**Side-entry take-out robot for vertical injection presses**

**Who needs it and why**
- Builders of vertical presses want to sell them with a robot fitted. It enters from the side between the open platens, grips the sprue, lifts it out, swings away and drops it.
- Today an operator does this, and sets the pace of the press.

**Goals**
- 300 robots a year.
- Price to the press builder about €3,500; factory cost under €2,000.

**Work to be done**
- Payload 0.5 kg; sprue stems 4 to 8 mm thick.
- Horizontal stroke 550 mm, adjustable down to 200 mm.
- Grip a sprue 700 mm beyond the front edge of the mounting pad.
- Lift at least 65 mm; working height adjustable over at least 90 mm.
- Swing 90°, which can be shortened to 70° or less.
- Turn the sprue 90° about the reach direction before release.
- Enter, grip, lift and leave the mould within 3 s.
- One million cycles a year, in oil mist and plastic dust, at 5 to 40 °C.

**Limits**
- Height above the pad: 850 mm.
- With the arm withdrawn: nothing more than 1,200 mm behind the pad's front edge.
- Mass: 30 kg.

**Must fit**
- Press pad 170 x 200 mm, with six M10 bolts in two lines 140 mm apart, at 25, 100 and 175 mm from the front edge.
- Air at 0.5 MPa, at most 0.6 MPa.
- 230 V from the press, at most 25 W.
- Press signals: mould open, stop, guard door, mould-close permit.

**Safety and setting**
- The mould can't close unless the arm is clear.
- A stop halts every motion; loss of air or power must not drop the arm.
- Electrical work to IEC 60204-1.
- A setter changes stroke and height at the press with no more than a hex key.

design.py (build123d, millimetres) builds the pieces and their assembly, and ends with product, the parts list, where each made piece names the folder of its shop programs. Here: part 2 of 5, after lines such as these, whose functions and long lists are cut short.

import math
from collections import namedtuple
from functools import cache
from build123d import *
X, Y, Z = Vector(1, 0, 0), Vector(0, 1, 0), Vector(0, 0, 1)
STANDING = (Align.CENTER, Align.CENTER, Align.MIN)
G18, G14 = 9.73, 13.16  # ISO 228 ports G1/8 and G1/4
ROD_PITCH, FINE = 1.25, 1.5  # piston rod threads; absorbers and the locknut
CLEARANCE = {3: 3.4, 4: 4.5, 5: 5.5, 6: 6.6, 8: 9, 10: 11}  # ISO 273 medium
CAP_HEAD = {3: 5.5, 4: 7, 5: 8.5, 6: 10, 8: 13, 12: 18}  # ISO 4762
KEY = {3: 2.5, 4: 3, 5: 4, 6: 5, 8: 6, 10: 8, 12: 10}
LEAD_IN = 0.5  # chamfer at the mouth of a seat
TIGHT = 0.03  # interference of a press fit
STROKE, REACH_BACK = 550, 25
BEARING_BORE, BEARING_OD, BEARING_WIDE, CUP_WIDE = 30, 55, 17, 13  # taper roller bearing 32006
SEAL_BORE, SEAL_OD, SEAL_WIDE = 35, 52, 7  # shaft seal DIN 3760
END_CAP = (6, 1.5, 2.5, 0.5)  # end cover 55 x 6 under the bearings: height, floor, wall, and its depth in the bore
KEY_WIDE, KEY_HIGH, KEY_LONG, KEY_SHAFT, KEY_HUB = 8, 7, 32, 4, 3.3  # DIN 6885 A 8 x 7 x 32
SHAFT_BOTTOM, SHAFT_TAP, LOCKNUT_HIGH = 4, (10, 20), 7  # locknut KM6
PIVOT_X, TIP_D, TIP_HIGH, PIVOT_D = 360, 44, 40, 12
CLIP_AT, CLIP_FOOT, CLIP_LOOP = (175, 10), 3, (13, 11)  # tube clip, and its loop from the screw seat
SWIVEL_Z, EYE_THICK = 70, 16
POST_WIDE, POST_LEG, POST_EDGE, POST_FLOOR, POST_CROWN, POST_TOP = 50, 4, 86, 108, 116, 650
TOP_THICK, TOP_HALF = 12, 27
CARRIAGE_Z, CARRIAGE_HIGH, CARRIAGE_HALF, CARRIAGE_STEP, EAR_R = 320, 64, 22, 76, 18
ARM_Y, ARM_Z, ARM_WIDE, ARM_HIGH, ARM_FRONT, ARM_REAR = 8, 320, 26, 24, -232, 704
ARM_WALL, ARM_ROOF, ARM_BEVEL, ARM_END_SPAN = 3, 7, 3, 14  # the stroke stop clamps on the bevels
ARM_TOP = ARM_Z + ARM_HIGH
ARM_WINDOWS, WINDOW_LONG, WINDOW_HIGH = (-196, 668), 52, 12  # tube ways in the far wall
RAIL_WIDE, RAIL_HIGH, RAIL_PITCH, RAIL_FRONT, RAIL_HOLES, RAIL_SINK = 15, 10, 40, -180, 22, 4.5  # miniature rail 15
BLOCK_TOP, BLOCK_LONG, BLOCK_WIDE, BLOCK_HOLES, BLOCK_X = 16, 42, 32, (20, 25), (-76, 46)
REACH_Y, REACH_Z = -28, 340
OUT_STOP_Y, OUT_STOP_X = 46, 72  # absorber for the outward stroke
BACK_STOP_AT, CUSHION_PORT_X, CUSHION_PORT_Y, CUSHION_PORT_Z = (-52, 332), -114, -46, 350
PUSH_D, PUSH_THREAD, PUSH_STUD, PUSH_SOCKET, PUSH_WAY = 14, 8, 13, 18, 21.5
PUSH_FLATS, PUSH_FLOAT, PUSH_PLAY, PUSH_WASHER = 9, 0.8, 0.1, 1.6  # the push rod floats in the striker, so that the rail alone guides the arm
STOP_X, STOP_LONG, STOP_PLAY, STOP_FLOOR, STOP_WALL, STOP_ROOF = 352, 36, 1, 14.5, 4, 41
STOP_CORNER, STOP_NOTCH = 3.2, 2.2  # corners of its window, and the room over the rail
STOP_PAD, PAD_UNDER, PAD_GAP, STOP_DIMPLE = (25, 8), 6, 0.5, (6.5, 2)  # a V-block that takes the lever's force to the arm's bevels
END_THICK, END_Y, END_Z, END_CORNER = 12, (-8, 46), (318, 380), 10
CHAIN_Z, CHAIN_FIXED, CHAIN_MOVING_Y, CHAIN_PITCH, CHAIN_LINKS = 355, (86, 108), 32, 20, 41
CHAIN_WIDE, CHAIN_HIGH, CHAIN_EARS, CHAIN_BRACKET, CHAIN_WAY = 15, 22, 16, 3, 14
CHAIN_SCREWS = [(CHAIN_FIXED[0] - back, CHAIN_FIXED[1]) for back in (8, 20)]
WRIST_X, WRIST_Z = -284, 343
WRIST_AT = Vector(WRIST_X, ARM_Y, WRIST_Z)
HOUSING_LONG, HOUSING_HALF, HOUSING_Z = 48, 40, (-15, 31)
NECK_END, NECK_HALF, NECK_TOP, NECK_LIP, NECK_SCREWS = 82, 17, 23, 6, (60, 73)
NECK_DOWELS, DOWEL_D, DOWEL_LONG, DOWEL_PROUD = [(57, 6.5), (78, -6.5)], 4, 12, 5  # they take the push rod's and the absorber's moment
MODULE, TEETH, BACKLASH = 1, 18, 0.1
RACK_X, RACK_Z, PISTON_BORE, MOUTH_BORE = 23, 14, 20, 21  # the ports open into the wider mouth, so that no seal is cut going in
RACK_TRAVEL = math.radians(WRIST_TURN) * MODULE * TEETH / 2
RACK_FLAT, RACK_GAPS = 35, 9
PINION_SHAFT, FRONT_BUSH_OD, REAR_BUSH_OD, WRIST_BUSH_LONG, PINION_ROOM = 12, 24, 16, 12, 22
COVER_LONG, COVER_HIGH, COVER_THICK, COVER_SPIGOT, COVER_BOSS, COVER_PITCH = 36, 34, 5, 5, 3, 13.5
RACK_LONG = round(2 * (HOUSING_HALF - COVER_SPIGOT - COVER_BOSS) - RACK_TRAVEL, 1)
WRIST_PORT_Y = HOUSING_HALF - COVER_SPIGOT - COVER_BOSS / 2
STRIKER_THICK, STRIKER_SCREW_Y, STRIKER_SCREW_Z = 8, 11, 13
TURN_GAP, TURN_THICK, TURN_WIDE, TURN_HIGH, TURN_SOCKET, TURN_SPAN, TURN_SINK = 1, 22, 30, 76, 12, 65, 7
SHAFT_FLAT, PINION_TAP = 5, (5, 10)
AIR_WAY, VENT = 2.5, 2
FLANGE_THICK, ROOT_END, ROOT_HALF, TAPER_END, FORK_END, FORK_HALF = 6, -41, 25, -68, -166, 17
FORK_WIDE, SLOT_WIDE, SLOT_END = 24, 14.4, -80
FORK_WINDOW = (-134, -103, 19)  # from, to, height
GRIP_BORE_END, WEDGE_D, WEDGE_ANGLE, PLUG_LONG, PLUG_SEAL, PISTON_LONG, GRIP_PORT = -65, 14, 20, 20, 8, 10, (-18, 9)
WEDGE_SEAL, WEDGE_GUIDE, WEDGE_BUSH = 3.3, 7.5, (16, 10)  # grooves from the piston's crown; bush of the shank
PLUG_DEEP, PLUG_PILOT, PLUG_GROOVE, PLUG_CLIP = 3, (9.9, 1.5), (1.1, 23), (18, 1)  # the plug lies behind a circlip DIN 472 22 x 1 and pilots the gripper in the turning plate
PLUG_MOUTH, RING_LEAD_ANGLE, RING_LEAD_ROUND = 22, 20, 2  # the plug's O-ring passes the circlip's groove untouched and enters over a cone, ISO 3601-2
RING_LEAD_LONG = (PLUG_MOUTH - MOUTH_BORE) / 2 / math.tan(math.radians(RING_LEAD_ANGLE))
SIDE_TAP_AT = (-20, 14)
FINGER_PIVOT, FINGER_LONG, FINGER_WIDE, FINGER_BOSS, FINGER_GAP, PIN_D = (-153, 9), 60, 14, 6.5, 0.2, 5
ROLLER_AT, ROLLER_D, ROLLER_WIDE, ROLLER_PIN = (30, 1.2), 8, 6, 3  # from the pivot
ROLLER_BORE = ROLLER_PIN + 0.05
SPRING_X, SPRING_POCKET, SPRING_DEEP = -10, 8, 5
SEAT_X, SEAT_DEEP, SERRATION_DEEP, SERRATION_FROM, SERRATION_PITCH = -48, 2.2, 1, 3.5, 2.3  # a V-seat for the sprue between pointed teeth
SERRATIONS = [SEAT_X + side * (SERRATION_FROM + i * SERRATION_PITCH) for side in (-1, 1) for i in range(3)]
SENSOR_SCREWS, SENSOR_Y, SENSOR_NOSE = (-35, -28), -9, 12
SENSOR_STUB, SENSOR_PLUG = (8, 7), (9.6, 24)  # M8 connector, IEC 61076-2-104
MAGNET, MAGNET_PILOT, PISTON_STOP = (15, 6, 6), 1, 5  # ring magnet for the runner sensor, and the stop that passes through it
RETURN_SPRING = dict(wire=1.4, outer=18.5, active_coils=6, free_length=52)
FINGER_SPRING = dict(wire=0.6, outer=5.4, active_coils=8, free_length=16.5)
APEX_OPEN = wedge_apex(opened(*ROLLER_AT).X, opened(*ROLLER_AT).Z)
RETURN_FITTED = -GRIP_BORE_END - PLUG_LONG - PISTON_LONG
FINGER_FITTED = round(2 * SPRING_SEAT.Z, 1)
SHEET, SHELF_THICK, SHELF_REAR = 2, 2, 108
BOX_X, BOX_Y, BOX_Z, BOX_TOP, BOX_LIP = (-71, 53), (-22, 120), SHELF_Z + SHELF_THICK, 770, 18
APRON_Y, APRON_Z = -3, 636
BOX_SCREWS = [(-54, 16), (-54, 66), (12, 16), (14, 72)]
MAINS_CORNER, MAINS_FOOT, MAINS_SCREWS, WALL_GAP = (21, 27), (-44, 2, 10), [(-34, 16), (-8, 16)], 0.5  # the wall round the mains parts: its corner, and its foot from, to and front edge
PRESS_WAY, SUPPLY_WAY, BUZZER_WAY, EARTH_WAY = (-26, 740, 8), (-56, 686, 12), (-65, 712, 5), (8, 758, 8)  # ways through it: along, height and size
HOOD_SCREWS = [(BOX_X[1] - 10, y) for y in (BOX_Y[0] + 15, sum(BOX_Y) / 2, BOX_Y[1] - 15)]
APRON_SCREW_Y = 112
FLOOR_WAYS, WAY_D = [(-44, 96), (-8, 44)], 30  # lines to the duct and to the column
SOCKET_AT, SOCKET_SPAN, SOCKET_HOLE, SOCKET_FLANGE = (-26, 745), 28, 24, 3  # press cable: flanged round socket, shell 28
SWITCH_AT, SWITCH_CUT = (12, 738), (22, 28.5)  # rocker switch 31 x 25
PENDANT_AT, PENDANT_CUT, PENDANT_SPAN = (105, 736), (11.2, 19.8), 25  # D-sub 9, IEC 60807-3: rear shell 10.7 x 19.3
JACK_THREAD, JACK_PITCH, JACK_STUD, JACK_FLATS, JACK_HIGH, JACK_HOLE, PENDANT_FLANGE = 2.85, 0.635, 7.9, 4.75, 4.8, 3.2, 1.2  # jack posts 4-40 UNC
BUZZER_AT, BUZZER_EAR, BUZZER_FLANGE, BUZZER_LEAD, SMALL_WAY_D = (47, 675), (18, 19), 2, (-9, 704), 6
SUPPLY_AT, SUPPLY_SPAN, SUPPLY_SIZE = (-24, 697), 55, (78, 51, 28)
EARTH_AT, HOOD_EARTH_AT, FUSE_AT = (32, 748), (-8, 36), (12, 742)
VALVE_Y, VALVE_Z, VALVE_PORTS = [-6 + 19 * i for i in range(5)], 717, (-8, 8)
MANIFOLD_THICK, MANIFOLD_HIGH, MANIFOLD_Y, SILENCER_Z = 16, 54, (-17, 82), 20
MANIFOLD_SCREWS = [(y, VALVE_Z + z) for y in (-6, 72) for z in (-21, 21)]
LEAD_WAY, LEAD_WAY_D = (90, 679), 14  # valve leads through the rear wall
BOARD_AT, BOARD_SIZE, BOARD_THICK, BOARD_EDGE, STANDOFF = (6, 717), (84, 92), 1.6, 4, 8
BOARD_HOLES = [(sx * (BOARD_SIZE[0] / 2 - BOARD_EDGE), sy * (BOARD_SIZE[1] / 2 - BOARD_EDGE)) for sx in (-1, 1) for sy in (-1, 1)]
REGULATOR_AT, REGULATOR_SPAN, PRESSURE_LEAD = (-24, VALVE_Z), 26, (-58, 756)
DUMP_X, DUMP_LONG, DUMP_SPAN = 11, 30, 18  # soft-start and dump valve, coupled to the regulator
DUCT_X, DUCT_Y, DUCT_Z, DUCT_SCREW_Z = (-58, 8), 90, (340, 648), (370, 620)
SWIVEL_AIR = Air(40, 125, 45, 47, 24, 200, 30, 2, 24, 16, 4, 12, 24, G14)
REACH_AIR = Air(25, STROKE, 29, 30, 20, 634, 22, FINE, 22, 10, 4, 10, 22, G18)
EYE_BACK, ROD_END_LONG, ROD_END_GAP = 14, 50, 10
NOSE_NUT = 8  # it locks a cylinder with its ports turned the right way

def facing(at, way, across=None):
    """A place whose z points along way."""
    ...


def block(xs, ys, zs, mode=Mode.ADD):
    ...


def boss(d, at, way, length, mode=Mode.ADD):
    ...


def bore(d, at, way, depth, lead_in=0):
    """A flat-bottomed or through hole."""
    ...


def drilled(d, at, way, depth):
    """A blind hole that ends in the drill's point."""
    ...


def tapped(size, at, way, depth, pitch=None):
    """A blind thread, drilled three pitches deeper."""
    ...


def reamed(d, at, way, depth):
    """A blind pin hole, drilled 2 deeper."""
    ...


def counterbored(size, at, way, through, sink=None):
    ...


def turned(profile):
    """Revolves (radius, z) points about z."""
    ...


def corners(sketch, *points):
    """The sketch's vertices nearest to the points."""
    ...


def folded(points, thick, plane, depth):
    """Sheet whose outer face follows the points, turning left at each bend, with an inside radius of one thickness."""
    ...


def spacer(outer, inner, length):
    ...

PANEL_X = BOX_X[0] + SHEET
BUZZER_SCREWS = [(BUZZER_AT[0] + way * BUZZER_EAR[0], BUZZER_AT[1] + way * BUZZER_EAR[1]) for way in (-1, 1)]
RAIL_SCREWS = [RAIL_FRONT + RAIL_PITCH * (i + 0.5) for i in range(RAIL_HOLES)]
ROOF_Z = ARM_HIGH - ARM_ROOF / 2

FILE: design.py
def make_end_plate():
    """From the arm's rear end, on its underside."""
    at = Vector(0, CHAIN_MOVING_Y - ARM_Y, CHAIN_Z - ARM_Z)
    with BuildPart() as plate:
        block((0, END_THICK), [y - ARM_Y for y in END_Y], [z - ARM_Z for z in END_Z])
        fillet(plate.edges().filter_by(Axis.X), END_CORNER)
        for side in (-1, 1):
            counterbored(4, (END_THICK, side * ARM_END_SPAN / 2, ROOF_Z), -X, END_THICK)
            bore(4, at + Z * side * CHAIN_EARS, X, END_THICK)
        bore(CHAIN_WAY, at, X, END_THICK)
    return plate.part


def make_stroke_stop():
    """From its striking face, on the arm's underside: a closed ring whose two lips lie on the arm's upper bevels."""
    half, notch = ARM_WIDE / 2 + STOP_PLAY, RAIL_WIDE / 2 + STOP_PLAY
    out, reach, strike = half + STOP_WALL, OUT_STOP_Y - ARM_Y + 11, REACH_Z - ARM_Z
    bevel = ARM_HIGH + ARM_WIDE / 2 - ARM_BEVEL
    side = [(half, -PAD_UNDER - STOP_PLAY), (half, bevel - half), (notch, bevel - notch), (notch, ARM_HIGH + RAIL_HIGH + STOP_NOTCH)]
    with BuildPart() as stop:
        with BuildSketch(Plane.YZ) as section:
            Polygon((-out, -STOP_FLOOR), (out, -STOP_FLOOR), (reach, strike - 10), (reach, strike + 12), (out, STOP_ROOF), (-notch - STOP_WALL, STOP_ROOF), (-out, ARM_HIGH), align=None)
            fillet(section.vertices(), 3)
            Polygon(*side, *[(-y, z) for y, z in side[::-1]], align=None, mode=Mode.SUBTRACT)
            fillet(corners(section, *[(way * side[i][0], side[i][1]) for i in (0, 1, 3) for way in (-1, 1)]), STOP_CORNER)
        extrude(amount=STOP_LONG)
        bore(6, (STOP_LONG / 2, 0, -STOP_FLOOR), Z, STOP_FLOOR)
    return stop.part


PAD_FLOOR = ARM_WIDE / 2 - ARM_BEVEL - PAD_GAP  # half the width of the V-block's floor


def make_stop_pad():
    """From the stop's striking face, on the arm's underside; the lever's stud keeps it in place."""
    with BuildPart() as pad:
        block((0, STOP_LONG), (-STOP_PAD[0] / 2, STOP_PAD[0] / 2), (-PAD_UNDER, STOP_PAD[1] - PAD_UNDER))
        with BuildSketch(Plane.YZ):
            with Locations((0, -PAD_GAP)):
                Polygon((-PAD_FLOOR, 0), (PAD_FLOOR, 0), (PAD_FLOOR + ARM_BEVEL, ARM_BEVEL), (-PAD_FLOOR - ARM_BEVEL, ARM_BEVEL), align=None)
        extrude(amount=STOP_LONG, mode=Mode.SUBTRACT)
        bore(STOP_DIMPLE[0], (STOP_LONG / 2, 0, -PAD_UNDER), Z, STOP_DIMPLE[1])
    return pad.part


STRIKER_X = WRIST_X + NECK_END
PUSH_REAR = CARRIAGE_HALF + NOSE_NUT - REACH_AIR.nose_long - REACH_AIR.neck - REACH_BACK - 7
PUSH_LONG = PUSH_REAR - STRIKER_X - STRIKER_THICK
PUSH_NECK, PUSH_RELIEF = STRIKER_THICK + PUSH_PLAY, (2.5, 6.2)


def make_push_rod():
    """Along z from the shoulders behind its flats; the nut is drawn up on the neck and leaves the striker free."""
    with BuildPart() as rod:
        boss(PUSH_D, (0, 0, -PUSH_NECK), Z, PUSH_NECK + PUSH_LONG)
        boss(PUSH_RELIEF[1], (0, 0, -PUSH_NECK), -Z, PUSH_RELIEF[0])
        boss(PUSH_THREAD, (0, 0, -PUSH_NECK - PUSH_RELIEF[0]), -Z, PUSH_STUD - PUSH_RELIEF[0])
        rims = rod.edges().filter_by(GeomType.CIRCLE).sort_by(Axis.Z)
        chamfer([rims[0], rims[-1]], 1)
        for side in (-1, 1):
            block((side * PUSH_FLATS / 2, side * PUSH_D), (-PUSH_D, PUSH_D), (-PUSH_NECK, 0), Mode.SUBTRACT)
        tapped(REACH_AIR.thread, (0, 0, PUSH_LONG), -Z, PUSH_SOCKET, ROD_PITCH)
    return rod.part


def make_striker():
    """About the wrist axis, from the neck's rear face."""
    y, z = (Vector(0, *BACK_STOP_AT) - WRIST_AT).Y, (Vector(0, *BACK_STOP_AT) - WRIST_AT).Z
    seat, inner = ARM_TOP - WRIST_Z + 1, -ARM_WIDE / 2 - 2
    with BuildPart() as plate:
        with BuildSketch(Plane.YZ) as outline:
            Polygon((y - 10, z - 10), (inner, z - 4), (inner, seat), (NECK_HALF, seat), (NECK_HALF, NECK_TOP), (-NECK_HALF, NECK_TOP), (y - 10, z + 10), align=None)
            fillet(outline.vertices(), 3.5)
            with Locations((REACH_Y - ARM_Y, REACH_Z - WRIST_Z)):
                RectangleRounded(PUSH_D + 2 * PUSH_FLOAT, PUSH_FLATS + 2 * PUSH_FLOAT, 3, mode=Mode.SUBTRACT)
        extrude(amount=STRIKER_THICK)
        for side in (-1, 1):
            bore(CLEARANCE[5], (0, side * STRIKER_SCREW_Y, STRIKER_SCREW_Z), X, STRIKER_THICK)
    return plate.part


# ================================================================ wrist
COVER_HOLES = [(i * COVER_PITCH, j * COVER_PITCH) for i in (-1, 0, 1) for j in (-1, 1)]
NECK_SINK, DOWEL_SEAT = 9, DOWEL_D + 0.02
PISTON_D, SPIGOT_D = PISTON_BORE - 0.3, MOUTH_BORE - 0.06  # the pistons run on their guide rings and never touch the bore
PISTON_GROOVE, STATIC_GROOVE = (2.6, 16.6), (2, 18.6)  # width and diameter, for O-rings 16 x 2 and 18 x 1.5
GUIDE_GROOVE, GUIDE_RING = (2.1, 17), (PISTON_BORE - 0.04, 17, 2)


def groove(size, z):
    """A groove round a piston, spigot or pin, about z."""
    with Locations((0, 0, z)):
        Cylinder(MOUTH_BORE / 2, size[0], mode=Mode.SUBTRACT)
        Cylinder(size[1] / 2, size[0])


def air_bore(at, way, mouth, depth):
    bore(MOUTH_BORE, at, way, mouth, LEAD_IN)
    bore(PISTON_BORE, Vector(at) + way * mouth, way, depth - mouth, LEAD_IN)


def make_wrist_housing():
    seat = ARM_TOP - WRIST_Z
    with BuildPart() as housing:
        with BuildSketch(Plane.XY.offset(HOUSING_Z[0])) as plan:
            Rectangle(HOUSING_LONG, 2 * HOUSING_HALF, align=(Align.MIN, Align.CENTER))
            Rectangle(NECK_END, 2 * NECK_HALF, align=(Align.MIN, Align.CENTER))
            fillet(corners(plan, (HOUSING_LONG, -NECK_HALF), (HOUSING_LONG, NECK_HALF)), 7)
        extrude(amount=HOUSING_Z[1] - HOUSING_Z[0])
        block((HOUSING_LONG, NECK_END), (-HOUSING_HALF, HOUSING_HALF), (NECK_TOP, HOUSING_Z[1]), Mode.SUBTRACT)
        block((HOUSING_LONG, NECK_END), (-HOUSING_HALF, HOUSING_HALF), (HOUSING_Z[0], seat - NECK_LIP), Mode.SUBTRACT)
        with BuildSketch(Plane.XY.offset(seat)):  # channel that registers on the arm
            with Locations((HOUSING_LONG + 0.5, 0)):
                RectangleRounded(NECK_END, ARM_WIDE + 0.3, 3.5, align=(Align.MIN, Align.CENTER))
        extrude(amount=-NECK_LIP, mode=Mode.SUBTRACT)
        bore(REAR_BUSH_OD, (0, 0, 0), X, 2 * WRIST_BUSH_LONG + PINION_ROOM)
        bore(FRONT_BUSH_OD - 3, (0, 0, 0), X, WRIST_BUSH_LONG + PINION_ROOM)
        bore(FRONT_BUSH_OD, (0, 0, 0), X, WRIST_BUSH_LONG, LEAD_IN)
        for side in (-1, 1):
            air_bore((RACK_X, side * HOUSING_HALF, RACK_Z), -Y * side, COVER_SPIGOT + COVER_BOSS, HOUSING_HALF)
            for x, z in COVER_HOLES:
                tapped(3, (RACK_X + x, side * HOUSING_HALF, RACK_Z + z), -Y * side, 7)
            tapped(5, (HOUSING_LONG, side * WRIST_PORT_Y, RACK_Z), -X, 6)
            bore(AIR_WAY, (HOUSING_LONG, side * WRIST_PORT_Y, RACK_Z), -X, HOUSING_LONG - RACK_X)
            tapped(5, (NECK_END, side * STRIKER_SCREW_Y, STRIKER_SCREW_Z), -X, 10)
        for x in NECK_SCREWS:
            counterbored(6, (x, 0, NECK_TOP), -Z, NECK_TOP, NECK_SINK)
        for x, y in NECK_DOWELS:
            reamed(DOWEL_SEAT, (x, y, seat), Z, DOWEL_PROUD + 1)
    return housing.part


def make_wrist_cover():
    """From the face that seats on the housing; the spigot points to -z."""
    with BuildPart() as cover:
        boss(SPIGOT_D, (0, 0, 0), -Z, COVER_SPIGOT)
        groove(STATIC_GROOVE, -COVER_SPIGOT / 2)
        boss(10, (0, 0, -COVER_SPIGOT), -Z, COVER_BOSS)
        with BuildSketch():
            RectangleRounded(COVER_LONG, COVER_HIGH, 2)
        extrude(amount=COVER_THICK)
        for x, y in COVER_HOLES:
            bore(CLEARANCE[3], (x, y, 0), Z, COVER_THICK)
    return cover.part


RACK_PITCH_LINE = RACK_Z - MODULE * TEETH / 2
HEAD_LONG, HEAD_GUIDE, HEAD_SEAL = (RACK_LONG - RACK_FLAT) / 2, 1.8, 5.1  # the grooves, from the end of the flat
RACK_GUIDE_Z, RACK_SEAL_Z = RACK_FLAT / 2 + HEAD_GUIDE, RACK_FLAT / 2 + HEAD_SEAL
HEAD_TAP, HEAD_STUD, HEAD_RELIEF, HEAD_PINS = (4, 8), 7.5, (2.5, 2.9), (2.5, 11)  # thread, stud, its relief, and holes for a pin spanner


def make_rack_piston():
    """Along z about the middle tooth gap; the teeth face +x."""
    pitch, flank = math.pi * MODULE, math.tan(math.radians(20))
    tip, root = RACK_PITCH_LINE + MODULE, RACK_PITCH_LINE - 1.25 * MODULE
    with BuildPart() as rack:
        boss(PISTON_D, (0, 0, -RACK_FLAT / 2), Z, RACK_FLAT + HEAD_LONG)
        chamfer(rack.edges().filter_by(GeomType.CIRCLE), LEAD_IN)
        groove(PISTON_GROOVE, RACK_SEAL_Z)
        groove(GUIDE_GROOVE, RACK_GUIDE_Z)
        tapped(HEAD_TAP[0], (0, 0, -RACK_FLAT / 2), Z, HEAD_TAP[1])
        block((tip, PISTON_BORE), (-PISTON_BORE, PISTON_BORE), (-RACK_FLAT / 2, RACK_FLAT / 2), Mode.SUBTRACT)
        with BuildSketch(Plane.XZ):
            gap = pitch / 4 + BACKLASH / 4
            with GridLocations(0, pitch, 1, RACK_GAPS):
                wide, narrow = gap + MODULE * flank, gap - 1.25 * MODULE * flank
                Polygon((root, -narrow), (tip, -wide), (tip, wide), (root, narrow), align=None)
        extrude(amount=PISTON_BORE, both=True, mode=Mode.SUBTRACT)
    return rack.part


def make_rack_head():
    """The second piston, screwed on from the other end of the bore; from its face on the rack, the stud toward +z."""
    with BuildPart() as head:
        boss(PISTON_D, (0, 0, 0), -Z, HEAD_LONG)
        boss(HEAD_RELIEF[1], (0, 0, 0), Z, HEAD_RELIEF[0])
        boss(HEAD_TAP[0], (0, 0, HEAD_RELIEF[0]), Z, HEAD_STUD - HEAD_RELIEF[0])
        rims = head.edges().filter_by(GeomType.CIRCLE).sort_by(Axis.Z)
        chamfer([rims[0], rims[-1]], LEAD_IN)
        groove(PISTON_GROOVE, -HEAD_SEAL)
        groove(GUIDE_GROOVE, -HEAD_GUIDE)
        for side in (-1, 1):
            drilled(HEAD_PINS[0], (side * HEAD_PINS[1] / 2, 0, -HEAD_LONG), Z, 3)
    return head.part


def gear_outline():
    """An involute wheel, 20 degrees, with a tooth on +x."""
    pitch = MODULE * TEETH / 2
    base, tip, root = pitch * math.cos(math.radians(20)), pitch + MODULE, pitch - 1.25 * MODULE

    def half_tooth(radius):
        roll = math.acos(base / radius)
        return math.degrees((math.pi * MODULE - BACKLASH) / 4 / pitch + math.tan(math.radians(20)) - math.radians(20) - math.tan(roll) + roll)

    def polar(radius, angle):
        return (X * radius).rotate(Axis.Z, angle)

    radii = [base + (tip - base) * (i / 5) ** 1.5 for i in range(6)]
    with BuildSketch(mode=Mode.PRIVATE) as wheel:
        with BuildLine():
            for k in range(TEETH):
                middle, foot = 360 * k / TEETH, half_tooth(base)
                for way in (-1, 1):
                    Line(polar(root, middle + way * foot), polar(base, middle + way * foot))
                    Spline(*[polar(r, middle + way * half_tooth(r)) for r in radii])
                ThreePointArc(*[polar(tip, middle + way * half_tooth(tip)) for way in (-1, 0, 1)])
                ThreePointArc(*[polar(root, middle + angle) for angle in (foot, 180 / TEETH, 360 / TEETH - foot)])
        make_face()
    return wheel.sketch


PINION_FROM, PINION_TO = WRIST_BUSH_LONG + 0.1, WRIST_BUSH_LONG + PINION_ROOM - 0.1
SHAFT_FRONT, SHAFT_REAR = -TURN_GAP - TURN_SOCKET, 2 * WRIST_BUSH_LONG + PINION_ROOM - 1
JOURNAL_D = PINION_SHAFT - 0.04
TOOTH_TURN = 90 + RACK_TRAVEL / 2 / (math.pi * MODULE) * 360 / TEETH  # the teeth's place against the flat


def make_pinion_shaft():
    """Along z from the housing's front; the flat faces -x."""
    with BuildPart() as shaft:
        boss(JOURNAL_D, (0, 0, SHAFT_FRONT), Z, SHAFT_REAR - SHAFT_FRONT)
        chamfer(shaft.edges().filter_by(GeomType.CIRCLE), LEAD_IN)
        extrude(Pos(0, 0, PINION_FROM) * Rot(0, 0, TOOTH_TURN) * gear_outline(), PINION_TO - PINION_FROM, dir=Z)
        block((-PINION_SHAFT, -SHAFT_FLAT), (-PINION_SHAFT, PINION_SHAFT), (SHAFT_FRONT, -TURN_GAP), Mode.SUBTRACT)
        tapped(PINION_TAP[0], (0, 0, SHAFT_FRONT), Z, PINION_TAP[1])
    return shaft.part


def make_front_bush():
    with BuildPart() as bush:
        Cylinder(FRONT_BUSH_OD / 2 + 0.02, WRIST_BUSH_LONG, align=STANDING)
        chamfer(bush.edges().filter_by(GeomType.CIRCLE), LEAD_IN)
        bore(PINION_SHAFT, (0, 0, WRIST_BUSH_LONG), -Z, WRIST_BUSH_LONG, LEAD_IN)
    return bush.part


def make_turning_plate():
    """About the wrist axis, from its front face."""
    with BuildPart() as plate:
        block((0, TURN_THICK), (-TURN_WIDE / 2, TURN_WIDE / 2), (-TURN_HIGH / 2, TURN_HIGH / 2))
        chamfer(plate.edges().filter_by(Axis.X), 1.5)
        counterbored(5, (0, 0, 0), X, TURN_THICK, TURN_SINK)
        bore(PINION_SHAFT, (TURN_THICK, 0, 0), -X, TURN_SOCKET, LEAD_IN)
        bore(6, (TURN_THICK - TURN_SOCKET / 2, -TURN_WIDE / 2, 0), Y, TURN_WIDE / 2)
        for side in (-1, 1):
            tapped(5, (0, 0, side * TURN_SPAN / 2), X, 11)
            tapped(4, (TURN_THICK - TURN_SOCKET / 2, -TURN_WIDE / 2, side * TURN_SPAN / 2), Y, 6)  # for a suction cup holder
    return plate.part


# ================================================================ gripper
def make_gripper_body():
    with BuildPart() as body:
        with BuildSketch(Plane.XZ) as side:
            upper = [(0, TURN_HIGH / 2), (-FLANGE_THICK, TURN_HIGH / 2), (-FLANGE_THICK, ROOT_HALF), (ROOT_END, ROOT_HALF), (TAPER_END, FORK_HALF), (FORK_END, FORK_HALF)]
            Polygon(*upper, *[(x, -z) for x, z in upper[::-1]], align=None)
            fillet(corners(side, (TAPER_END, FORK_HALF), (TAPER_END, -FORK_HALF)), 30)
            fillet(corners(side, (-FLANGE_THICK, ROOT_HALF), (-FLANGE_THICK, -ROOT_HALF), (FORK_END, FORK_HALF), (FORK_END, -FORK_HALF)), 3.2)
            with Locations((sum(FORK_WINDOW[:2]) / 2, 0)):
                RectangleRounded(FORK_WINDOW[1] - FORK_WINDOW[0], FORK_WINDOW[2], 3.2, mode=Mode.SUBTRACT)
        extrude(amount=TURN_WIDE / 2, both=True)
        for way in (-1, 1):
            block((FORK_END, ROOT_END), (way * FORK_WIDE / 2, way * TURN_WIDE), (-ROOT_HALF, ROOT_HALF), Mode.SUBTRACT)
        with BuildSketch():
            with Locations((SLOT_END, 0)):
                SlotOverall(-FORK_END, SLOT_WIDE, align=(Align.MAX, Align.CENTER))
        extrude(amount=ROOT_HALF, both=True, mode=Mode.SUBTRACT)
        air_bore((0, 0, 0), -X, PLUG_LONG, -GRIP_BORE_END)
        bore(PLUG_MOUTH, (0, 0, 0), -X, PLUG_DEEP, LEAD_IN)
        bore(PLUG_GROOVE[1], (-PLUG_DEEP, 0, 0), X, PLUG_GROOVE[0])
        with BuildSketch() as lead:  # lead-in for the plug's O-ring
            throat = (-PLUG_DEEP - RING_LEAD_LONG, MOUTH_BORE / 2)
            Polygon((-PLUG_DEEP, 0), (-PLUG_DEEP, PLUG_MOUTH / 2), throat, (-PLUG_LONG, MOUTH_BORE / 2), (-PLUG_LONG, 0), align=None)
            fillet(corners(lead, throat), RING_LEAD_ROUND)
        revolve(axis=Axis.X, mode=Mode.SUBTRACT)
        bore(WEDGE_BUSH[0], (GRIP_BORE_END, 0, 0), -X, WEDGE_BUSH[1])
        bore(SLOT_WIDE, (0, 0, 0), -X, SLOT_WIDE / 2 - SLOT_END)
        for way in (-1, 1):
            bore(CLEARANCE[5], (0, 0, way * (TURN_SPAN / 2)), -X, FLANGE_THICK)
            bore(PIN_D - TIGHT, (FINGER_PIVOT[0], -FORK_WIDE / 2, way * FINGER_PIVOT[1]), Y, FORK_WIDE)
        tapped(5, (*GRIP_PORT, ROOT_HALF), -Z, 6)
        bore(AIR_WAY, (*GRIP_PORT, ROOT_HALF), -Z, ROOT_HALF)
        tapped(4, (SIDE_TAP_AT[0], -TURN_WIDE / 2, SIDE_TAP_AT[1]), Y, 6)  # for a nipper's holder
        bore(VENT, (GRIP_BORE_END + 4, 0, ROOT_HALF), -Z, ROOT_HALF)  # vent of the spring room
        for x in SENSOR_SCREWS:
            tapped(3, (x, SENSOR_Y, ROOT_HALF), -Z, 7)
    return body.part


def make_gripper_plug():
    """From the face that lies on the circlip."""
    with BuildPart() as plug:
        Cylinder(SPIGOT_D / 2, PLUG_SEAL, align=STANDING)
        boss(PLUG_PILOT[0], (0, 0, 0), -Z, PLUG_DEEP + PLUG_PILOT[1])
        rims = plug.edges().filter_by(GeomType.CIRCLE).sort_by(Axis.Z)
        chamfer([rims[0], rims[-1]], LEAD_IN)
        groove(STATIC_GROOVE, PLUG_SEAL / 2)
        Cylinder(PISTON_STOP / 2, PLUG_LONG - PLUG_DEEP - MAGNET_PILOT, align=STANDING)
    return plug.part


WEDGE_APEX = -APEX_OPEN - PLUG_LONG
WEDGE_SHANK, WEDGE_TIP = WEDGE_D - 0.06, 1.6


def wedge_z(d):
    """Where the wedge is that thick, from the piston's crown."""
    return WEDGE_APEX - d / 2 / math.tan(math.radians(WEDGE_ANGLE))


def make_wedge_piston(stock=0):
    """Two flat flanks, so that each roller bears along a line; the sprung rollers keep it from turning."""
    tip, lift = wedge_z(WEDGE_TIP), stock / math.cos(math.radians(WEDGE_ANGLE))
    with BuildPart() as wedge:
        Cylinder(PISTON_D / 2, PISTON_LONG, align=STANDING)
        chamfer(wedge.edges().filter_by(GeomType.CIRCLE), LEAD_IN)
        groove(PISTON_GROOVE, WEDGE_SEAL)
        groove(GUIDE_GROOVE, WEDGE_GUIDE)
        Cylinder(WEDGE_SHANK / 2, tip, align=STANDING)
        with BuildSketch(Plane.XZ):
            Polygon((WEDGE_TIP / 2 + lift, tip), (WEDGE_D + lift, wedge_z(2 * WEDGE_D)), (WEDGE_D + lift, tip), align=None)
            mirror(about=Plane.YZ)
        extrude(amount=WEDGE_D, both=True, mode=Mode.SUBTRACT)
        boss(MAGNET[1] - 0.2, (0, 0, 0), -Z, MAGNET_PILOT)
    return wedge.part


FINGER_FACE = FINGER_GAP - FINGER_PIVOT[1]
CHEEK_R, FORK_DEEP, FORK_PLAY = 3.2, 9, 0.4


def make_finger():
    """From its pivot, shut; the gripping face looks down."""
    x, z = ROLLER_AT
    with BuildPart() as finger:
        with BuildSketch(Plane.XZ):
            Polygon((-FINGER_LONG, FINGER_FACE), (-2, FINGER_FACE), (x, z - CHEEK_R), (x, z + CHEEK_R), (0, FINGER_BOSS), (-12, FINGER_BOSS - 1), (-FINGER_LONG, FINGER_FACE + 1.5), align=None)
            with Locations(ROLLER_AT):
                Circle(CHEEK_R)
        extrude(amount=FINGER_WIDE / 2, both=True)
        with BuildSketch():  # fork for the roller
            with Locations((x - FORK_DEEP, 0)):
                SlotOverall(3 * FORK_DEEP, ROLLER_WIDE + FORK_PLAY, align=(Align.MIN, Align.CENTER))
        extrude(amount=FINGER_WIDE, both=True, mode=Mode.SUBTRACT)
        bore(PIN_D + 0.05, (0, -FINGER_WIDE / 2, 0), Y, FINGER_WIDE)
        bore(ROLLER_PIN - TIGHT, (x, -FINGER_WIDE / 2, z), Y, FINGER_WIDE)
        bore(SPRING_POCKET, (SPRING_X, 0, FINGER_FACE), Z, SPRING_DEEP)
        with BuildSketch(Plane.XZ):
            with Locations(*[(at, FINGER_FACE) for at in SERRATIONS]):
                RegularPolygon(SERRATION_DEEP, 4)
            with Locations((SEAT_X, FINGER_FACE)):
                RegularPolygon(SEAT_DEEP, 4)
        extrude(amount=FINGER_WIDE, both=True, mode=Mode.SUBTRACT)
    return finger.part


def make_roller():
    return spacer(ROLLER_D, ROLLER_BORE, ROLLER_WIDE)


def make_return_spring():
    return spacer(RETURN_SPRING["outer"], RETURN_SPRING["outer"] - 2 * RETURN_SPRING["wire"], RETURN_FITTED)


def make_finger_spring():
    return spacer(FINGER_SPRING["outer"], FINGER_SPRING["outer"] - 2 * FINGER_SPRING["wire"], FINGER_FITTED)


# ================================================================ control box
BOX_HIGH = BOX_TOP - SHEET - BOX_Z
BOX_FRONT, RELIEF_DEEP = PANEL_X + 0.5, 3 * SHEET
REAR_WALL_Y = (BOX_Y[0] + SHEET + WALL_GAP, BOX_Y[1] - SHEET - WALL_GAP)
SOCKET_SCREWS = [(SOCKET_AT[0] + i * SOCKET_SPAN / 2, SOCKET_AT[1] + j * SOCKET_SPAN / 2) for i in (-1, 1) for j in (-1, 1)]
SUPPLY_SCREWS = [(SUPPLY_AT[0] + i * SUPPLY_SPAN / 2, SUPPLY_AT[1]) for i in (-1, 1)]
STANDOFFS = [(BOARD_AT[0] + x, BOARD_AT[1] + z) for x, z in BOARD_HOLES]
REGULATOR_SCREWS = [(x + i * span / 2, REGULATOR_AT[1]) for x, span in ((REGULATOR_AT[0], REGULATOR_SPAN), (DUMP_X, DUMP_SPAN)) for i in (-1, 1)]
NUT_HOLE, STANDOFF_HOLE = 5.4, 4.2  # clinch nut M4, clinch standoff M3

def make_box_body():
    """On its underside, about the swivel axis."""
    (y0, y1), x1 = BOX_Y, BOX_X[1]
    with BuildPart() as box:
        folded([(y0, BOX_HIGH), (y0, 0), (y1, 0), (y1, BOX_HIGH)], SHEET, Plane.YZ.offset(BOX_FRONT), x1 - BOX_FRONT)
        for y in (y0, y1 - SHEET):  # clear of the hood's bend
            block((BOX_FRONT, BOX_FRONT + SHEET), (y, y + SHEET), (BOX_HIGH - SHEET, BOX_HIGH), Mode.SUBTRACT)
        block((x1 - RELIEF_DEEP, x1), (y0 + 2 * SHEET + 1, y1 - 2 * SHEET - 1), (0, SHEET), Mode.SUBTRACT)
        folded([(x1 - RELIEF_DEEP, 0), (x1, 0), (x1, RELIEF_DEEP)], SHEET, Plane.XZ.offset(RELIEF_DEEP + 1 - y1), y1 - y0 - 2 * RELIEF_DEEP - 2)
        folded([(x1, RELIEF_DEEP), (x1, BOX_HIGH), (x1 - BOX_LIP, BOX_HIGH)], SHEET, Plane.XZ.offset(-REAR_WALL_Y[1]), REAR_WALL_Y[1] - REAR_WALL_Y[0])
        for size, places in ((5, BOX_SCREWS), (4, MAINS_SCREWS)):
            for x, y in places:
                bore(CLEARANCE[size], (x, y, 0), Z, SHEET)
        for x, y in FLOOR_WAYS:
            bore(WAY_D, (x, y, 0), Z, SHEET)
        for x, y in HOOD_SCREWS:
            bore(NUT_HOLE, (x, y, BOX_HIGH), -Z, SHEET)
        for d, places in ((SOCKET_HOLE, [SOCKET_AT]), (CLEARANCE[3], [*SOCKET_SCREWS, *SUPPLY_SCREWS, FUSE_AT]), (CLEARANCE[4], [EARTH_AT])):
            for x, z in places:
                bore(d, (x, y0, z - BOX_Z), Y, SHEET)
        for d, places in ((STANDOFF_HOLE, STANDOFFS), (CLEARANCE[4], REGULATOR_SCREWS), (SMALL_WAY_D, [PRESSURE_LEAD])):
            for x, z in places:
                bore(d, (x, y1, z - BOX_Z), -Y, SHEET)
        for d, places in ((CLEARANCE[4], MANIFOLD_SCREWS), (LEAD_WAY_D, [LEAD_WAY])):
            for y, z in places:
                bore(d, (x1, y, z - BOX_Z), -X, SHEET)
        with BuildSketch(Plane.YZ.offset(x1)):  # window for the manifold's outlets
            with Locations((VALVE_Y[2], VALVE_Z - BOX_Z)):
                RectangleRounded(VALVE_Y[-1] - VALVE_Y[0] + 11, 28, 3)
        extrude(amount=-SHEET, mode=Mode.SUBTRACT)
    return box.part


PENDANT_SCREWS = [(PENDANT_AT[0], PENDANT_AT[1] + i * PENDANT_SPAN / 2) for i in (-1, 1)]


def make_box_hood():
    """Top and front panel, from the box's underside."""
    (x0, x1), (y0, y1) = BOX_X, BOX_Y
    top = BOX_TOP - BOX_Z
    with BuildPart() as hood:
        folded([(x1, top), (x0, top), (x0, APRON_Z - BOX_Z)], SHEET, Plane.XZ.offset(-y1), y1 - y0)
        block((x0, PANEL_X), (y0, APRON_Y), (APRON_Z - BOX_Z, -SHELF_THICK), Mode.SUBTRACT)
        for x, y in (*HOOD_SCREWS, HOOD_EARTH_AT):
            bore(CLEARANCE[4], (x, y, top), -Z, SHEET)
        for d, places in ((CLEARANCE[3], BUZZER_SCREWS), (CLEARANCE[4], [(APRON_SCREW_Y, POST_TOP + TOP_THICK / 2)]), (SMALL_WAY_D, [BUZZER_LEAD])):
            for y, z in places:
                bore(d, (x0, y, z - BOX_Z), X, SHEET)
        with BuildSketch(Plane.YZ.offset(x0)):
            for (y, z), size in ((SWITCH_AT, SWITCH_CUT), (PENDANT_AT, PENDANT_CUT)):
                with Locations((y, z - BOX_Z)):
                    Rectangle(*size)
            with Locations((PENDANT_AT[0], PENDANT_AT[1] - BOX_Z)):
                SlotCenterToCenter(PENDANT_SPAN, JACK_HOLE, rotation=90)
        extrude(amount=SHEET, mode=Mode.SUBTRACT)
    return hood.part


def make_mains_cover():
    """On the box's floor: it keeps air tubes, board and fingers from the socket, fuse, switch and supply."""
    (x1, y1), (start, end, toe), y0, floor = MAINS_CORNER, MAINS_FOOT, REAR_WALL_Y[0], BOX_Z + SHEET
    with BuildPart() as cover:
        folded([(x1, y0), (x1, y1), (BOX_FRONT, y1)], SHEET, Plane.XY, BOX_HIGH - SHEET - 2 * WALL_GAP)
        block((x1 - SHEET, x1), (y0, y0 + SHEET), (0, SHEET), Mode.SUBTRACT)  # clear of the box's bend
        block((start - SHEET, end + SHEET), (y1 - SHEET, y1), (0, RELIEF_DEEP), Mode.SUBTRACT)
        folded([(toe, 0), (y1, 0), (y1, RELIEF_DEEP)], SHEET, Plane.YZ.offset(start), end - start)
        for x, y in MAINS_SCREWS:
            bore(CLEARANCE[4], (x, y, 0), Z, SHEET)
        for x, z, d in (PRESS_WAY, SUPPLY_WAY):
            bore(d, (x, y1, z - floor), -Y, SHEET)
        bore(EARTH_WAY[2], (x1, EARTH_WAY[0], EARTH_WAY[1] - floor), -X, SHEET)
        with BuildSketch(Plane.XZ.offset(-y1)):  # open to the front, so that the buzzer's leads come away with the hood
            with Locations((BOX_FRONT, BUZZER_WAY[1] - floor)):
                SlotCenterToCenter(2 * (BUZZER_WAY[0] - BOX_FRONT), BUZZER_WAY[2])
        extrude(amount=SHEET, mode=Mode.SUBTRACT)
    return cover.part


def make_valve_shelf():
    with BuildPart() as shelf:
        with BuildSketch() as plan:
            Polygon((PANEL_X + 1, BOX_Y[0]), (SHELF_REAR, BOX_Y[0]), (SHELF_REAR, MANIFOLD_Y[1] + 16), (BOX_X[1], BOX_Y[1]), (PANEL_X + 1, BOX_Y[1]), align=None)
            fillet(plan.vertices(), 3)
        extrude(amount=SHELF_THICK)
        for size, places in ((5, BOX_SCREWS), (4, MAINS_SCREWS)):
            for x, y in places:
                bore(CLEARANCE[size], (x, y, 0), Z, SHELF_THICK)
        for x, y in FLOOR_WAYS:
            bore(WAY_D + 1, (x, y, 0), Z, SHELF_THICK)
    return shelf.part


def make_duct():
    """From its lower end, about the swivel axis."""
    outer = POST_CROWN + SHEET
    with BuildPart() as duct:
        folded([(DUCT_X[1], outer), (DUCT_X[0], outer), (DUCT_X[0], DUCT_Y)], SHEET, Plane.XY, DUCT_Z[1] - DUCT_Z[0])
        for z in DUCT_SCREW_Z:
            bore(CLEARANCE[4], (0, outer, z - DUCT_Z[0]), -Y, SHEET)
    return duct.part


def make_controller_board():
    with BuildPart() as board:
        with BuildSketch():
            Rectangle(*BOARD_SIZE)
            with Locations(*BOARD_HOLES):
                Circle(3.2 / 2, mode=Mode.SUBTRACT)
        extrude(amount=BOARD_THICK)
    return board.part


# ================================================================ bought parts
def hexagon(flats, z, height, mode=Mode.ADD):
    with BuildSketch(Plane.XY.offset(z), mode=Mode.PRIVATE) as section:
        RegularPolygon(flats / 2, 6, major_radius=False)
    extrude(section.sketch, height, mode=mode)


@cache
def make_screw(kind, d, length):
    """ISO 4762, 7380, 10642 and 4026: the bearing face on z = 0, the shank toward -z."""
    tip = min(0.12 * d, 0.6)
    shank = [(0, -length), (d / 2 - tip, -length), (d / 2, tip - length)]
    with BuildPart() as screw:
        if kind == "ISO4762":
            head = CAP_HEAD[d] / 2
            turned([*shank, (d / 2, 0), (head, 0), (head, 0.9 * d), (head - 0.1 * d, d), (0, d)])
            hexagon(KEY[d], 0.45 * d, d, Mode.SUBTRACT)
        elif kind == "ISO7380":
            turned([*shank, (d / 2, 0), (0.95 * d, 0), (0.95 * d, 0.08 * d), (0.86 * d, 0.22 * d), (0.39 * d, 0.55 * d), (0, 0.55 * d)])
            hexagon(0.62 * d, 0.2 * d, d, Mode.SUBTRACT)
        elif kind == "ISO10642":
            turned([*shank, (d / 2, -0.62 * d), (1.12 * d, 0), (0, 0)])
            hexagon(0.62 * d, -0.4 * d, d, Mode.SUBTRACT)
        else:
            turned([*shank, (d / 2, 0), (0, 0)])
            hexagon(d / 2, -0.4 * d, d, Mode.SUBTRACT)
    return screw.part


@cache
def make_nut(d, flats, height):
    with BuildPart() as nut:
        hexagon(flats, 0, height)
        bore(d, (0, 0, 0), Z, height)
    return nut.part


def make_stop_nut():
    """ISO 7040 M8."""
    with BuildPart() as nut:
        hexagon(13, 0, 6.8)
        with Locations((0, 0, 6.8)):
            Cone(6.1, 5.2, 2.4, align=STANDING)
        bore(8, (0, 0, 0), Z, 9.2)
    return nut.part


def make_pin(d, length):
    with BuildPart() as pin:
        Cylinder(d / 2, length, align=STANDING)
        chamfer(pin.edges().filter_by(GeomType.CIRCLE), d / 10)
    return pin.part


def make_o_ring(inner, cord):
    with BuildPart() as ring:
        Torus((inner + cord) / 2, cord / 2)
    return ring.part


def make_bearing_cup():
    with BuildPart() as cup:
        turned([(22.4, 0), (BEARING_OD / 2, 0), (BEARING_OD / 2, CUP_WIDE), (26.1, CUP_WIDE)])
    return cup.part


def make_bearing_cone():
    """The inner ring with its rollers."""
    with BuildPart() as cone:
        turned([(BEARING_BORE / 2, 0), (19, 0), (22.65, 1), (26.05, CUP_WIDE), (21, CUP_WIDE + 1.5), (21, BEARING_WIDE), (BEARING_BORE / 2, BEARING_WIDE)])
    return cone.part


def make_split_ring(outer, inner, thick, gap):  # without a circlip's lugs
    """A circlip or guide ring, sprung into its groove."""
    with BuildPart() as clip:
        add(spacer(outer, inner, thick))
        block((0, outer), (-gap / 2, gap / 2), (0, thick), Mode.SUBTRACT)
    return clip.part


def make_shaft_seal():
    with BuildPart() as seal:
        turned([(SEAL_OD / 2, 0), (SEAL_OD / 2, SEAL_WIDE), (19, SEAL_WIDE), (SEAL_BORE / 2 - 0.1, 2), (19, 0.5), (20.5, 5), (24.5, 5), (24.5, 0)])
    return seal.part


def make_locknut():
    with BuildPart() as nut:
        add(spacer(45, BEARING_BORE, LOCKNUT_HIGH))
        with PolarLocations(22.5, 4):
            Box(4, 5, LOCKNUT_HIGH, align=STANDING, mode=Mode.SUBTRACT)
    return nut.part


def make_key():
    with BuildPart() as key:
        with BuildSketch(Plane.YZ):
            SlotOverall(KEY_LONG, KEY_WIDE, rotation=90)
        extrude(amount=KEY_HIGH)
    return key.part


def make_end_cap():
    """A rubber-covered cup, its rim toward +z."""
    high, floor, wall, _ = END_CAP
    with BuildPart() as cap:
        Cylinder(BEARING_OD / 2, high, align=STANDING)
        chamfer(cap.edges().sort_by(Axis.Z)[-1], LEAD_IN)
        bore(BEARING_OD - 2 * wall, (0, 0, high), -Z, high - floor)
    return cap.part


def air_ports(air):
    """Front and rear port of a cylinder: they face +x."""
    return [Vector(air.cap / 2 - 2, 0, -z) for z in (air.cap_long / 2, air.length - air.cap_long / 2)]


def make_cylinder_body(air, eye=False):
    """A round air cylinder: the shoulder on z = 0, the nose toward +z."""
    with BuildPart() as body:
        for z in (-air.cap_long, -air.length):
            boss(air.cap, (0, 0, z), Z, air.cap_long)
        chamfer(body.edges().filter_by(GeomType.CIRCLE), 0.4)
        boss(air.tube, (0, 0, -air.length), Z, air.length)
        boss(air.nose, (0, 0, 0), Z, air.nose_long)
        if eye:
            with BuildSketch(Plane.XZ):
                with Locations((0, -air.length - EYE_BACK)):
                    Circle(EYE_BACK - 1)
                    Rectangle(2 * EYE_BACK - 2, EYE_BACK, align=(Align.CENTER, Align.MIN))
                    Circle(PIVOT_D / 2, mode=Mode.SUBTRACT)
            extrude(amount=EYE_THICK / 2 - 0.1, both=True)
        bore(air.bore, (0, 0, -air.cap_long), -Z, air.length - 2 * air.cap_long)
        bore(air.rod + 0.1, (0, 0, air.nose_long), -Z, air.nose_long + air.cap_long)
        for at in air_ports(air):
            bore(air.port + 6, at, X, 3)
            bore(air.port, at, -X, port_depth(air))
    return body.part


def port_depth(air):
    return 9 if air.port == G14 else 7


def make_cylinder_rod(air):
    """Piston and rod, drawn in."""
    back, shoulder = air.cap_long - air.length + 0.2, air.nose_long + air.neck
    with BuildPart() as rod:
        boss(air.bore - 0.1, (0, 0, back), Z, air.length - 2 * air.cap_long - air.stroke - 0.4)
        boss(air.rod, (0, 0, back), Z, shoulder - back)
        boss(air.thread, (0, 0, shoulder), Z, air.thread_long)
    return rod.part


def make_rod_end():
    """ISO 12240-4, M12 x 1.25: the bore along z, the shank toward +x."""
    with BuildPart() as end:
        Cylinder(15, 12)
        with Locations(facing((12, 0, 0), X)):
            Cone(6, 8.5, 12, align=STANDING)
        boss(17, (24, 0, 0), X, ROD_END_LONG - 24)
        Sphere(11.15, mode=Mode.SUBTRACT)
        bore(SWIVEL_AIR.thread, (ROD_END_LONG, 0, 0), -X, 22)
    return end.part


def make_rod_end_ball():
    with BuildPart() as ball:
        Sphere(11.1)
        Box(30, 30, EYE_THICK, mode=Mode.INTERSECT)
        Cylinder(6, EYE_THICK, mode=Mode.SUBTRACT)
    return ball.part


def make_absorber_body(unit):
    """The front face on z = 0, the threaded body toward -z."""
    with BuildPart() as body:
        boss(unit.thread, (0, 0, 0), -Z, unit.length)
        bore(unit.rod + 0.1, (0, 0, 0), -Z, unit.stroke + 12.2)
        bore(unit.rod + 3, (0, 0, -8), -Z, unit.stroke + 4.2)
    return body.part


def make_absorber_plunger(unit):
    """Standing out by its stroke."""
    with BuildPart() as plunger:
        boss(unit.rod + 2.9, (0, 0, -8), -Z, 4)
        boss(unit.rod, (0, 0, -8), Z, unit.stroke + 8)
        boss(unit.cap, (0, 0, unit.stroke), Z, unit.cap_long)
        chamfer(plunger.edges().sort_by(Axis.Z)[-1], 1)
    return plunger.part


def make_elbow(size, needle=False):
    """A push-in elbow, or with a needle a speed controller: it seats on z = 0 and the tube comes from +x."""
    with BuildPart() as elbow:
        boss(size.thread, (0, 0, 0), -Z, size.thread_long)
        hexagon(size.body - 0.5, 0, 4)
        boss(size.body, (0, 0, 4), Z, size.height + size.body / 2 - 4)
        boss(size.tube + 4, (0, 0, size.height), X, size.reach)
        if needle:
            boss(4, (0, 0, size.height), Z, size.body)
            boss(size.body - 4, (0, 0, size.height + size.body - 2), Z, 4)
        bore(size.tube / 2 + 0.5, (0, 0, -size.thread_long), Z, size.thread_long + size.height + 2)
        bore(size.tube / 2 + 0.5, (0, 0, size.height), X, size.reach)
        bore(size.tube, (size.reach, 0, size.height), -X, 10)
    return elbow.part


REED_HIGH, REED_WIDE, REED_LONG = 7, 9, 28


def make_reed_switch():
    """It lies on the barrel at x = 0."""
    with BuildPart() as switch:
        block((0, REED_HIGH), (-REED_WIDE / 2, REED_WIDE / 2), (-REED_LONG / 2, REED_LONG / 2))
        chamfer(switch.edges().filter_by(Axis.Y).group_by(Axis.X)[-1], 1)
    return switch.part


def make_switch_band(air):
    """Round the barrel and the switch on its +x side."""
    corner = Vector(air.tube / 2 + REED_HIGH, REED_WIDE / 2)
    touch = corner.normalized().rotate(Axis.Z, math.degrees(math.acos(air.tube / 2 / corner.length))) * air.tube / 2
    with BuildPart() as band:
        with BuildSketch() as loop:
            with BuildLine():
                Polyline(touch, corner, (corner.X, -corner.Y), (touch.X, -touch.Y))
                ThreePointArc((touch.X, -touch.Y), (-air.tube / 2, 0), touch)
            inside = make_face()
            offset(amount=0.5)
            add(inside, mode=Mode.SUBTRACT)
        extrude(loop.sketch, 3, both=True)
    return band.part


LEVER_SECTIONS = [(0, 14, 8.7, 7), (13.5, 17, 7.6, 6), (29, 24, 9, 6), (45, 27, 9.5, 5.6)]  # from the axis, above the seat, width, height


def make_lever(stud):
    """Adjustable clamping lever M6, 45 long: it seats on z = 0."""
    with BuildPart() as lever:
        for x, z, wide, high in LEVER_SECTIONS:
            with BuildSketch(Plane((x, 0, z), x_dir=Y, z_dir=X)):
                Ellipse(wide / 2, high / 2)
        loft()
        fillet(lever.edges().group_by(Axis.X)[-1], 1.4)
        turned([(0, -stud), (3, -stud), (3, 0), (5, 0), (5, 4), (7, 4), (6, 19), (5, 20), (0, 20)])
    return lever.part


def make_rail():
    """From its front end, on its seat."""
    long = RAIL_HOLES * RAIL_PITCH
    with BuildPart() as rail:
        block((0, long), (-RAIL_WIDE / 2, RAIL_WIDE / 2), (0, RAIL_HIGH))
        for side in (-1, 1):
            block((0, long), (side * 6.3, side * RAIL_WIDE), (6, 8.4), Mode.SUBTRACT)  # ball tracks
        with Locations(*[(x - RAIL_FRONT, 0, RAIL_HIGH) for x in RAIL_SCREWS]):
            CounterBoreHole(3.5 / 2, 6 / 2, RAIL_SINK)
    return rail.part


def make_rail_block():
    """From the rail's seat."""
    with BuildPart() as slider:
        block((-BLOCK_LONG / 2, BLOCK_LONG / 2), (-BLOCK_WIDE / 2, BLOCK_WIDE / 2), (4, BLOCK_TOP))
        block((-BLOCK_LONG, BLOCK_LONG), (-RAIL_WIDE / 2 - 0.05, RAIL_WIDE / 2 + 0.05), (0, RAIL_HIGH + 0.05), Mode.SUBTRACT)
        for side in (-1, 1):
            block((-BLOCK_LONG / 2, BLOCK_LONG / 2), (side * 6.35, side * 8), (6.05, 8.35))  # rows of balls
        with Locations((0, 0, BLOCK_TOP)):
            with GridLocations(*BLOCK_HOLES, 2, 2):
                Hole(3 / 2, 4)
    return slider.part


CHAIN_RADIUS = (CHAIN_FIXED[1] - CHAIN_MOVING_Y) / 2
CHAIN_END = ARM_REAR + END_THICK
CHAIN_TURN = (CHAIN_LINKS * CHAIN_PITCH - math.pi * CHAIN_RADIUS + CHAIN_FIXED[0] + CHAIN_END) / 2  # with the arm right back, one link still lies straight at the moving end


def make_cable_chain():
    """Lying on its side, from the fixed end; both end brackets are drawn with it."""
    run = CHAIN_TURN - CHAIN_FIXED[0]
    back, across = CHAIN_END - CHAIN_FIXED[0], -2 * CHAIN_RADIUS
    with BuildLine() as path:
        Line((0, 0), (run, 0))
        ThreePointArc((run, 0), (run + CHAIN_RADIUS, -CHAIN_RADIUS), (run, across))
        Line((run, across), (back, across))
    route = Wire(path.edges())
    links = [facing(route @ ((i + 0.5) / CHAIN_LINKS), Z, route % ((i + 0.5) / CHAIN_LINKS)) for i in range(CHAIN_LINKS)]
    with BuildPart() as chain:
        with BuildSketch(Plane.YZ):
            Rectangle(CHAIN_WIDE - 1.6, CHAIN_HIGH - 1.6)
        sweep(path=route)
        with Locations(*links):
            Box(CHAIN_PITCH - 6, CHAIN_WIDE, CHAIN_HIGH)
        block((-26, 4), (-CHAIN_WIDE / 2, CHAIN_WIDE / 2), (-CHAIN_HIGH / 2, CHAIN_BRACKET - CHAIN_HIGH / 2))
        block((back, back + CHAIN_BRACKET), (across - CHAIN_WIDE / 2, across + CHAIN_WIDE / 2), (-CHAIN_EARS - 5, CHAIN_EARS + 5))
        with BuildSketch(Plane.YZ):
            Rectangle(CHAIN_WIDE - 3, CHAIN_HIGH - 3)
        sweep(path=route, mode=Mode.SUBTRACT)
        for x, _ in CHAIN_SCREWS:
            bore(CLEARANCE[4], (x - CHAIN_FIXED[0], 0, -CHAIN_HIGH / 2), Z, CHAIN_BRACKET)
        for side in (-1, 1):
            bore(CLEARANCE[4], (back, across, side * CHAIN_EARS), X, CHAIN_BRACKET)
    return chain.part


SENSOR_HIGH = 12


def make_runner_sensor():
    """From the gripper's top, between its screws."""
    half = (SENSOR_SCREWS[1] - SENSOR_SCREWS[0]) / 2
    with BuildPart() as sensor:
        block((-SENSOR_NOSE, half + 4), (-5, 5), (0, SENSOR_HIGH))
        boss(SENSOR_STUB[0], (-SENSOR_NOSE, 0, SENSOR_HIGH / 2), -X, SENSOR_STUB[1])
        for side in (-1, 1):
            bore(CLEARANCE[3], (side * half, 0, 0), Z, SENSOR_HIGH)
    return sensor.part


def make_sensor_plug():
    """From its mouth; the lead leaves toward +z."""
    across, long = SENSOR_PLUG
    with BuildPart() as moulding:
        turned([(0, 0), (across / 2, 0), (across / 2, 0.6 * long), (across / 4, long), (0, long)])
        bore(SENSOR_STUB[0], (0, 0, 0), Z, SENSOR_STUB[1])
    return moulding.part


TIE_WIDE, TIE_THICK, TIE_HEAD = 2.5, 1, (4.7, 3.6)
STRAP_WIDE, STRAP_THICK = 10, 1  # hook-and-loop, so that it opens by hand


def make_cable_tie(bundle):
    """Round a bundle along z, the head toward +x."""
    with BuildPart() as tie:
        Cylinder(bundle / 2 + TIE_THICK, TIE_WIDE)
        with Locations((bundle / 2, 0, 0)):
            Box(TIE_THICK + TIE_HEAD[1], TIE_HEAD[0], TIE_HEAD[0], align=(Align.MIN, Align.CENTER, Align.CENTER))
        Cylinder(bundle / 2, TIE_WIDE, mode=Mode.SUBTRACT)
    return tie.part


def make_p_clip():
    """For two 6 mm tubes and a lead, beside its screw."""
    with BuildPart() as clip:
        block((-4.5, 4.5), (-4.5, 4.5), (0, CLIP_FOOT))
        with BuildSketch(Plane.YZ):
            with Locations(CLIP_LOOP):
                Circle(8)
            Polygon((2, 3), (2, 1.5), (4.5, 1.5), (10, 5), (6, 9), (4.5, 3), align=None)
            with Locations(CLIP_LOOP):
                Circle(7, mode=Mode.SUBTRACT)
        extrude(amount=4.5, both=True)
        bore(CLEARANCE[4], (0, 0, 0), Z, CLIP_FOOT)
    return clip.part


def make_grommet(hole, inner, panel):
    """The panel lies from z = 0 to its thickness."""
    with BuildPart() as grommet:
        rim = hole / 2 + 1.5
        turned([(inner / 2, -1.5), (rim, -1.5), (rim, 0), (hole / 2, 0), (hole / 2, panel), (rim, panel), (rim, panel + 1.5), (inner / 2, panel + 1.5)])
    return grommet.part


def make_window_liner():
    """In a window of the arm, from the wall's outer face."""
    with BuildPart() as liner:
        with BuildSketch():
            SlotOverall(WINDOW_LONG + 3, WINDOW_HIGH + 3)
        extrude(amount=1)
        with BuildSketch():
            SlotOverall(WINDOW_LONG, WINDOW_HIGH)
        extrude(amount=-ARM_WALL)
        with BuildSketch():
            SlotOverall(WINDOW_LONG - 2, WINDOW_HIGH - 2)
        extrude(amount=ARM_WALL, both=True, mode=Mode.SUBTRACT)
    return liner.part


def make_edge_bush():
    """A snap bush that lines a way through floor and shelf."""
    with BuildPart() as bush:
        turned([(WAY_D / 2 - 2, -SHEET - SHELF_THICK), (WAY_D / 2, -SHEET - SHELF_THICK), (WAY_D / 2, 0), (WAY_D / 2 + 1.5, 0), (WAY_D / 2 + 1.5, 1.5), (WAY_D / 2 - 2, 1.5)])
    return bush.part


def make_clinch_nut():
    with BuildPart() as nut:
        turned([(2, -0.9), (NUT_HOLE / 2, -0.9), (NUT_HOLE / 2, 0), (3.95, 0), (3.95, 2), (2, 2)])
    return nut.part


LUG_THICK, LUG_REACH, LUG_HIGH, TOOTH_WASHER = 0.8, 8, 10, 0.5


def make_toothed_washer():
    """DIN 6797 A for M4."""
    with BuildPart() as washer:
        add(spacer(8, 4.3, TOOTH_WASHER))
        with PolarLocations(4, 8):
            Box(1.6, 1.2, TOOTH_WASHER, align=STANDING, mode=Mode.SUBTRACT)
    return washer.part


def make_earth_lug():
    """A ring terminal M4, bent up square."""
    with BuildPart() as lug:
        with BuildSketch():
            Circle(4)
            SlotCenterPoint((LUG_REACH / 2, 0), (LUG_REACH, 0), 4)
            Circle(4.3 / 2, mode=Mode.SUBTRACT)
        extrude(amount=LUG_THICK)
        boss(3.6, (LUG_REACH, 0, 0), Z, LUG_HIGH)
        bore(2, (LUG_REACH, 0, LUG_HIGH), -Z, 6)
    return lug.part


def make_socket_shell():
    """On the panel at z = 0, facing +z."""
    with BuildPart() as shell:
        with BuildSketch():
            RectangleRounded(SOCKET_SPAN + 7, SOCKET_SPAN + 7, 3.5)
        extrude(amount=SOCKET_FLANGE)
        boss(27, (0, 0, SOCKET_FLANGE), Z, 13)
        boss(SOCKET_HOLE - 0.5, (0, 0, 0), -Z, 12)
        bore(23, (0, 0, 16), -Z, 15)
        bore(20, (0, 0, 1), -Z, 13)
        with GridLocations(SOCKET_SPAN, SOCKET_SPAN, 2, 2):
            Cylinder(CLEARANCE[3] / 2, 6, mode=Mode.SUBTRACT)
    return shell.part


LIVE_PIN, NEUTRAL_PIN, EARTH_PIN, BARRIER_Y = (-3.5, 7.2), (3.5, 7.2), (0, 3.8), 0.6
SIGNAL_PINS = [(2.8 * (i - (count - 1) / 2), y) for count, y in ((6, -2.2), (5, -5), (3, -7.8)) for i in range(count)]


def make_socket_insert():
    """Pins, so that the live half is the shrouded one. A barrier on each face and 8 mm of air part the mains from the signals."""
    with BuildPart() as insert:
        boss(23, (0, 0, 1), Z, 5)
        boss(20, (0, 0, 1), -Z, 13)
        boss(22, (0, 0, -12), -Z, 3)  # retaining collar
        block((-9.5, 9.5), (BARRIER_Y - 0.75, BARRIER_Y + 0.75), (-20, 14))
        for d, long, pins in ((1.6, 14, (LIVE_PIN, NEUTRAL_PIN)), (1.6, 15.5, [EARTH_PIN]), (1, 13, SIGNAL_PINS)):
            for at in pins:
                boss(d, at, Z, long)
    return insert.part
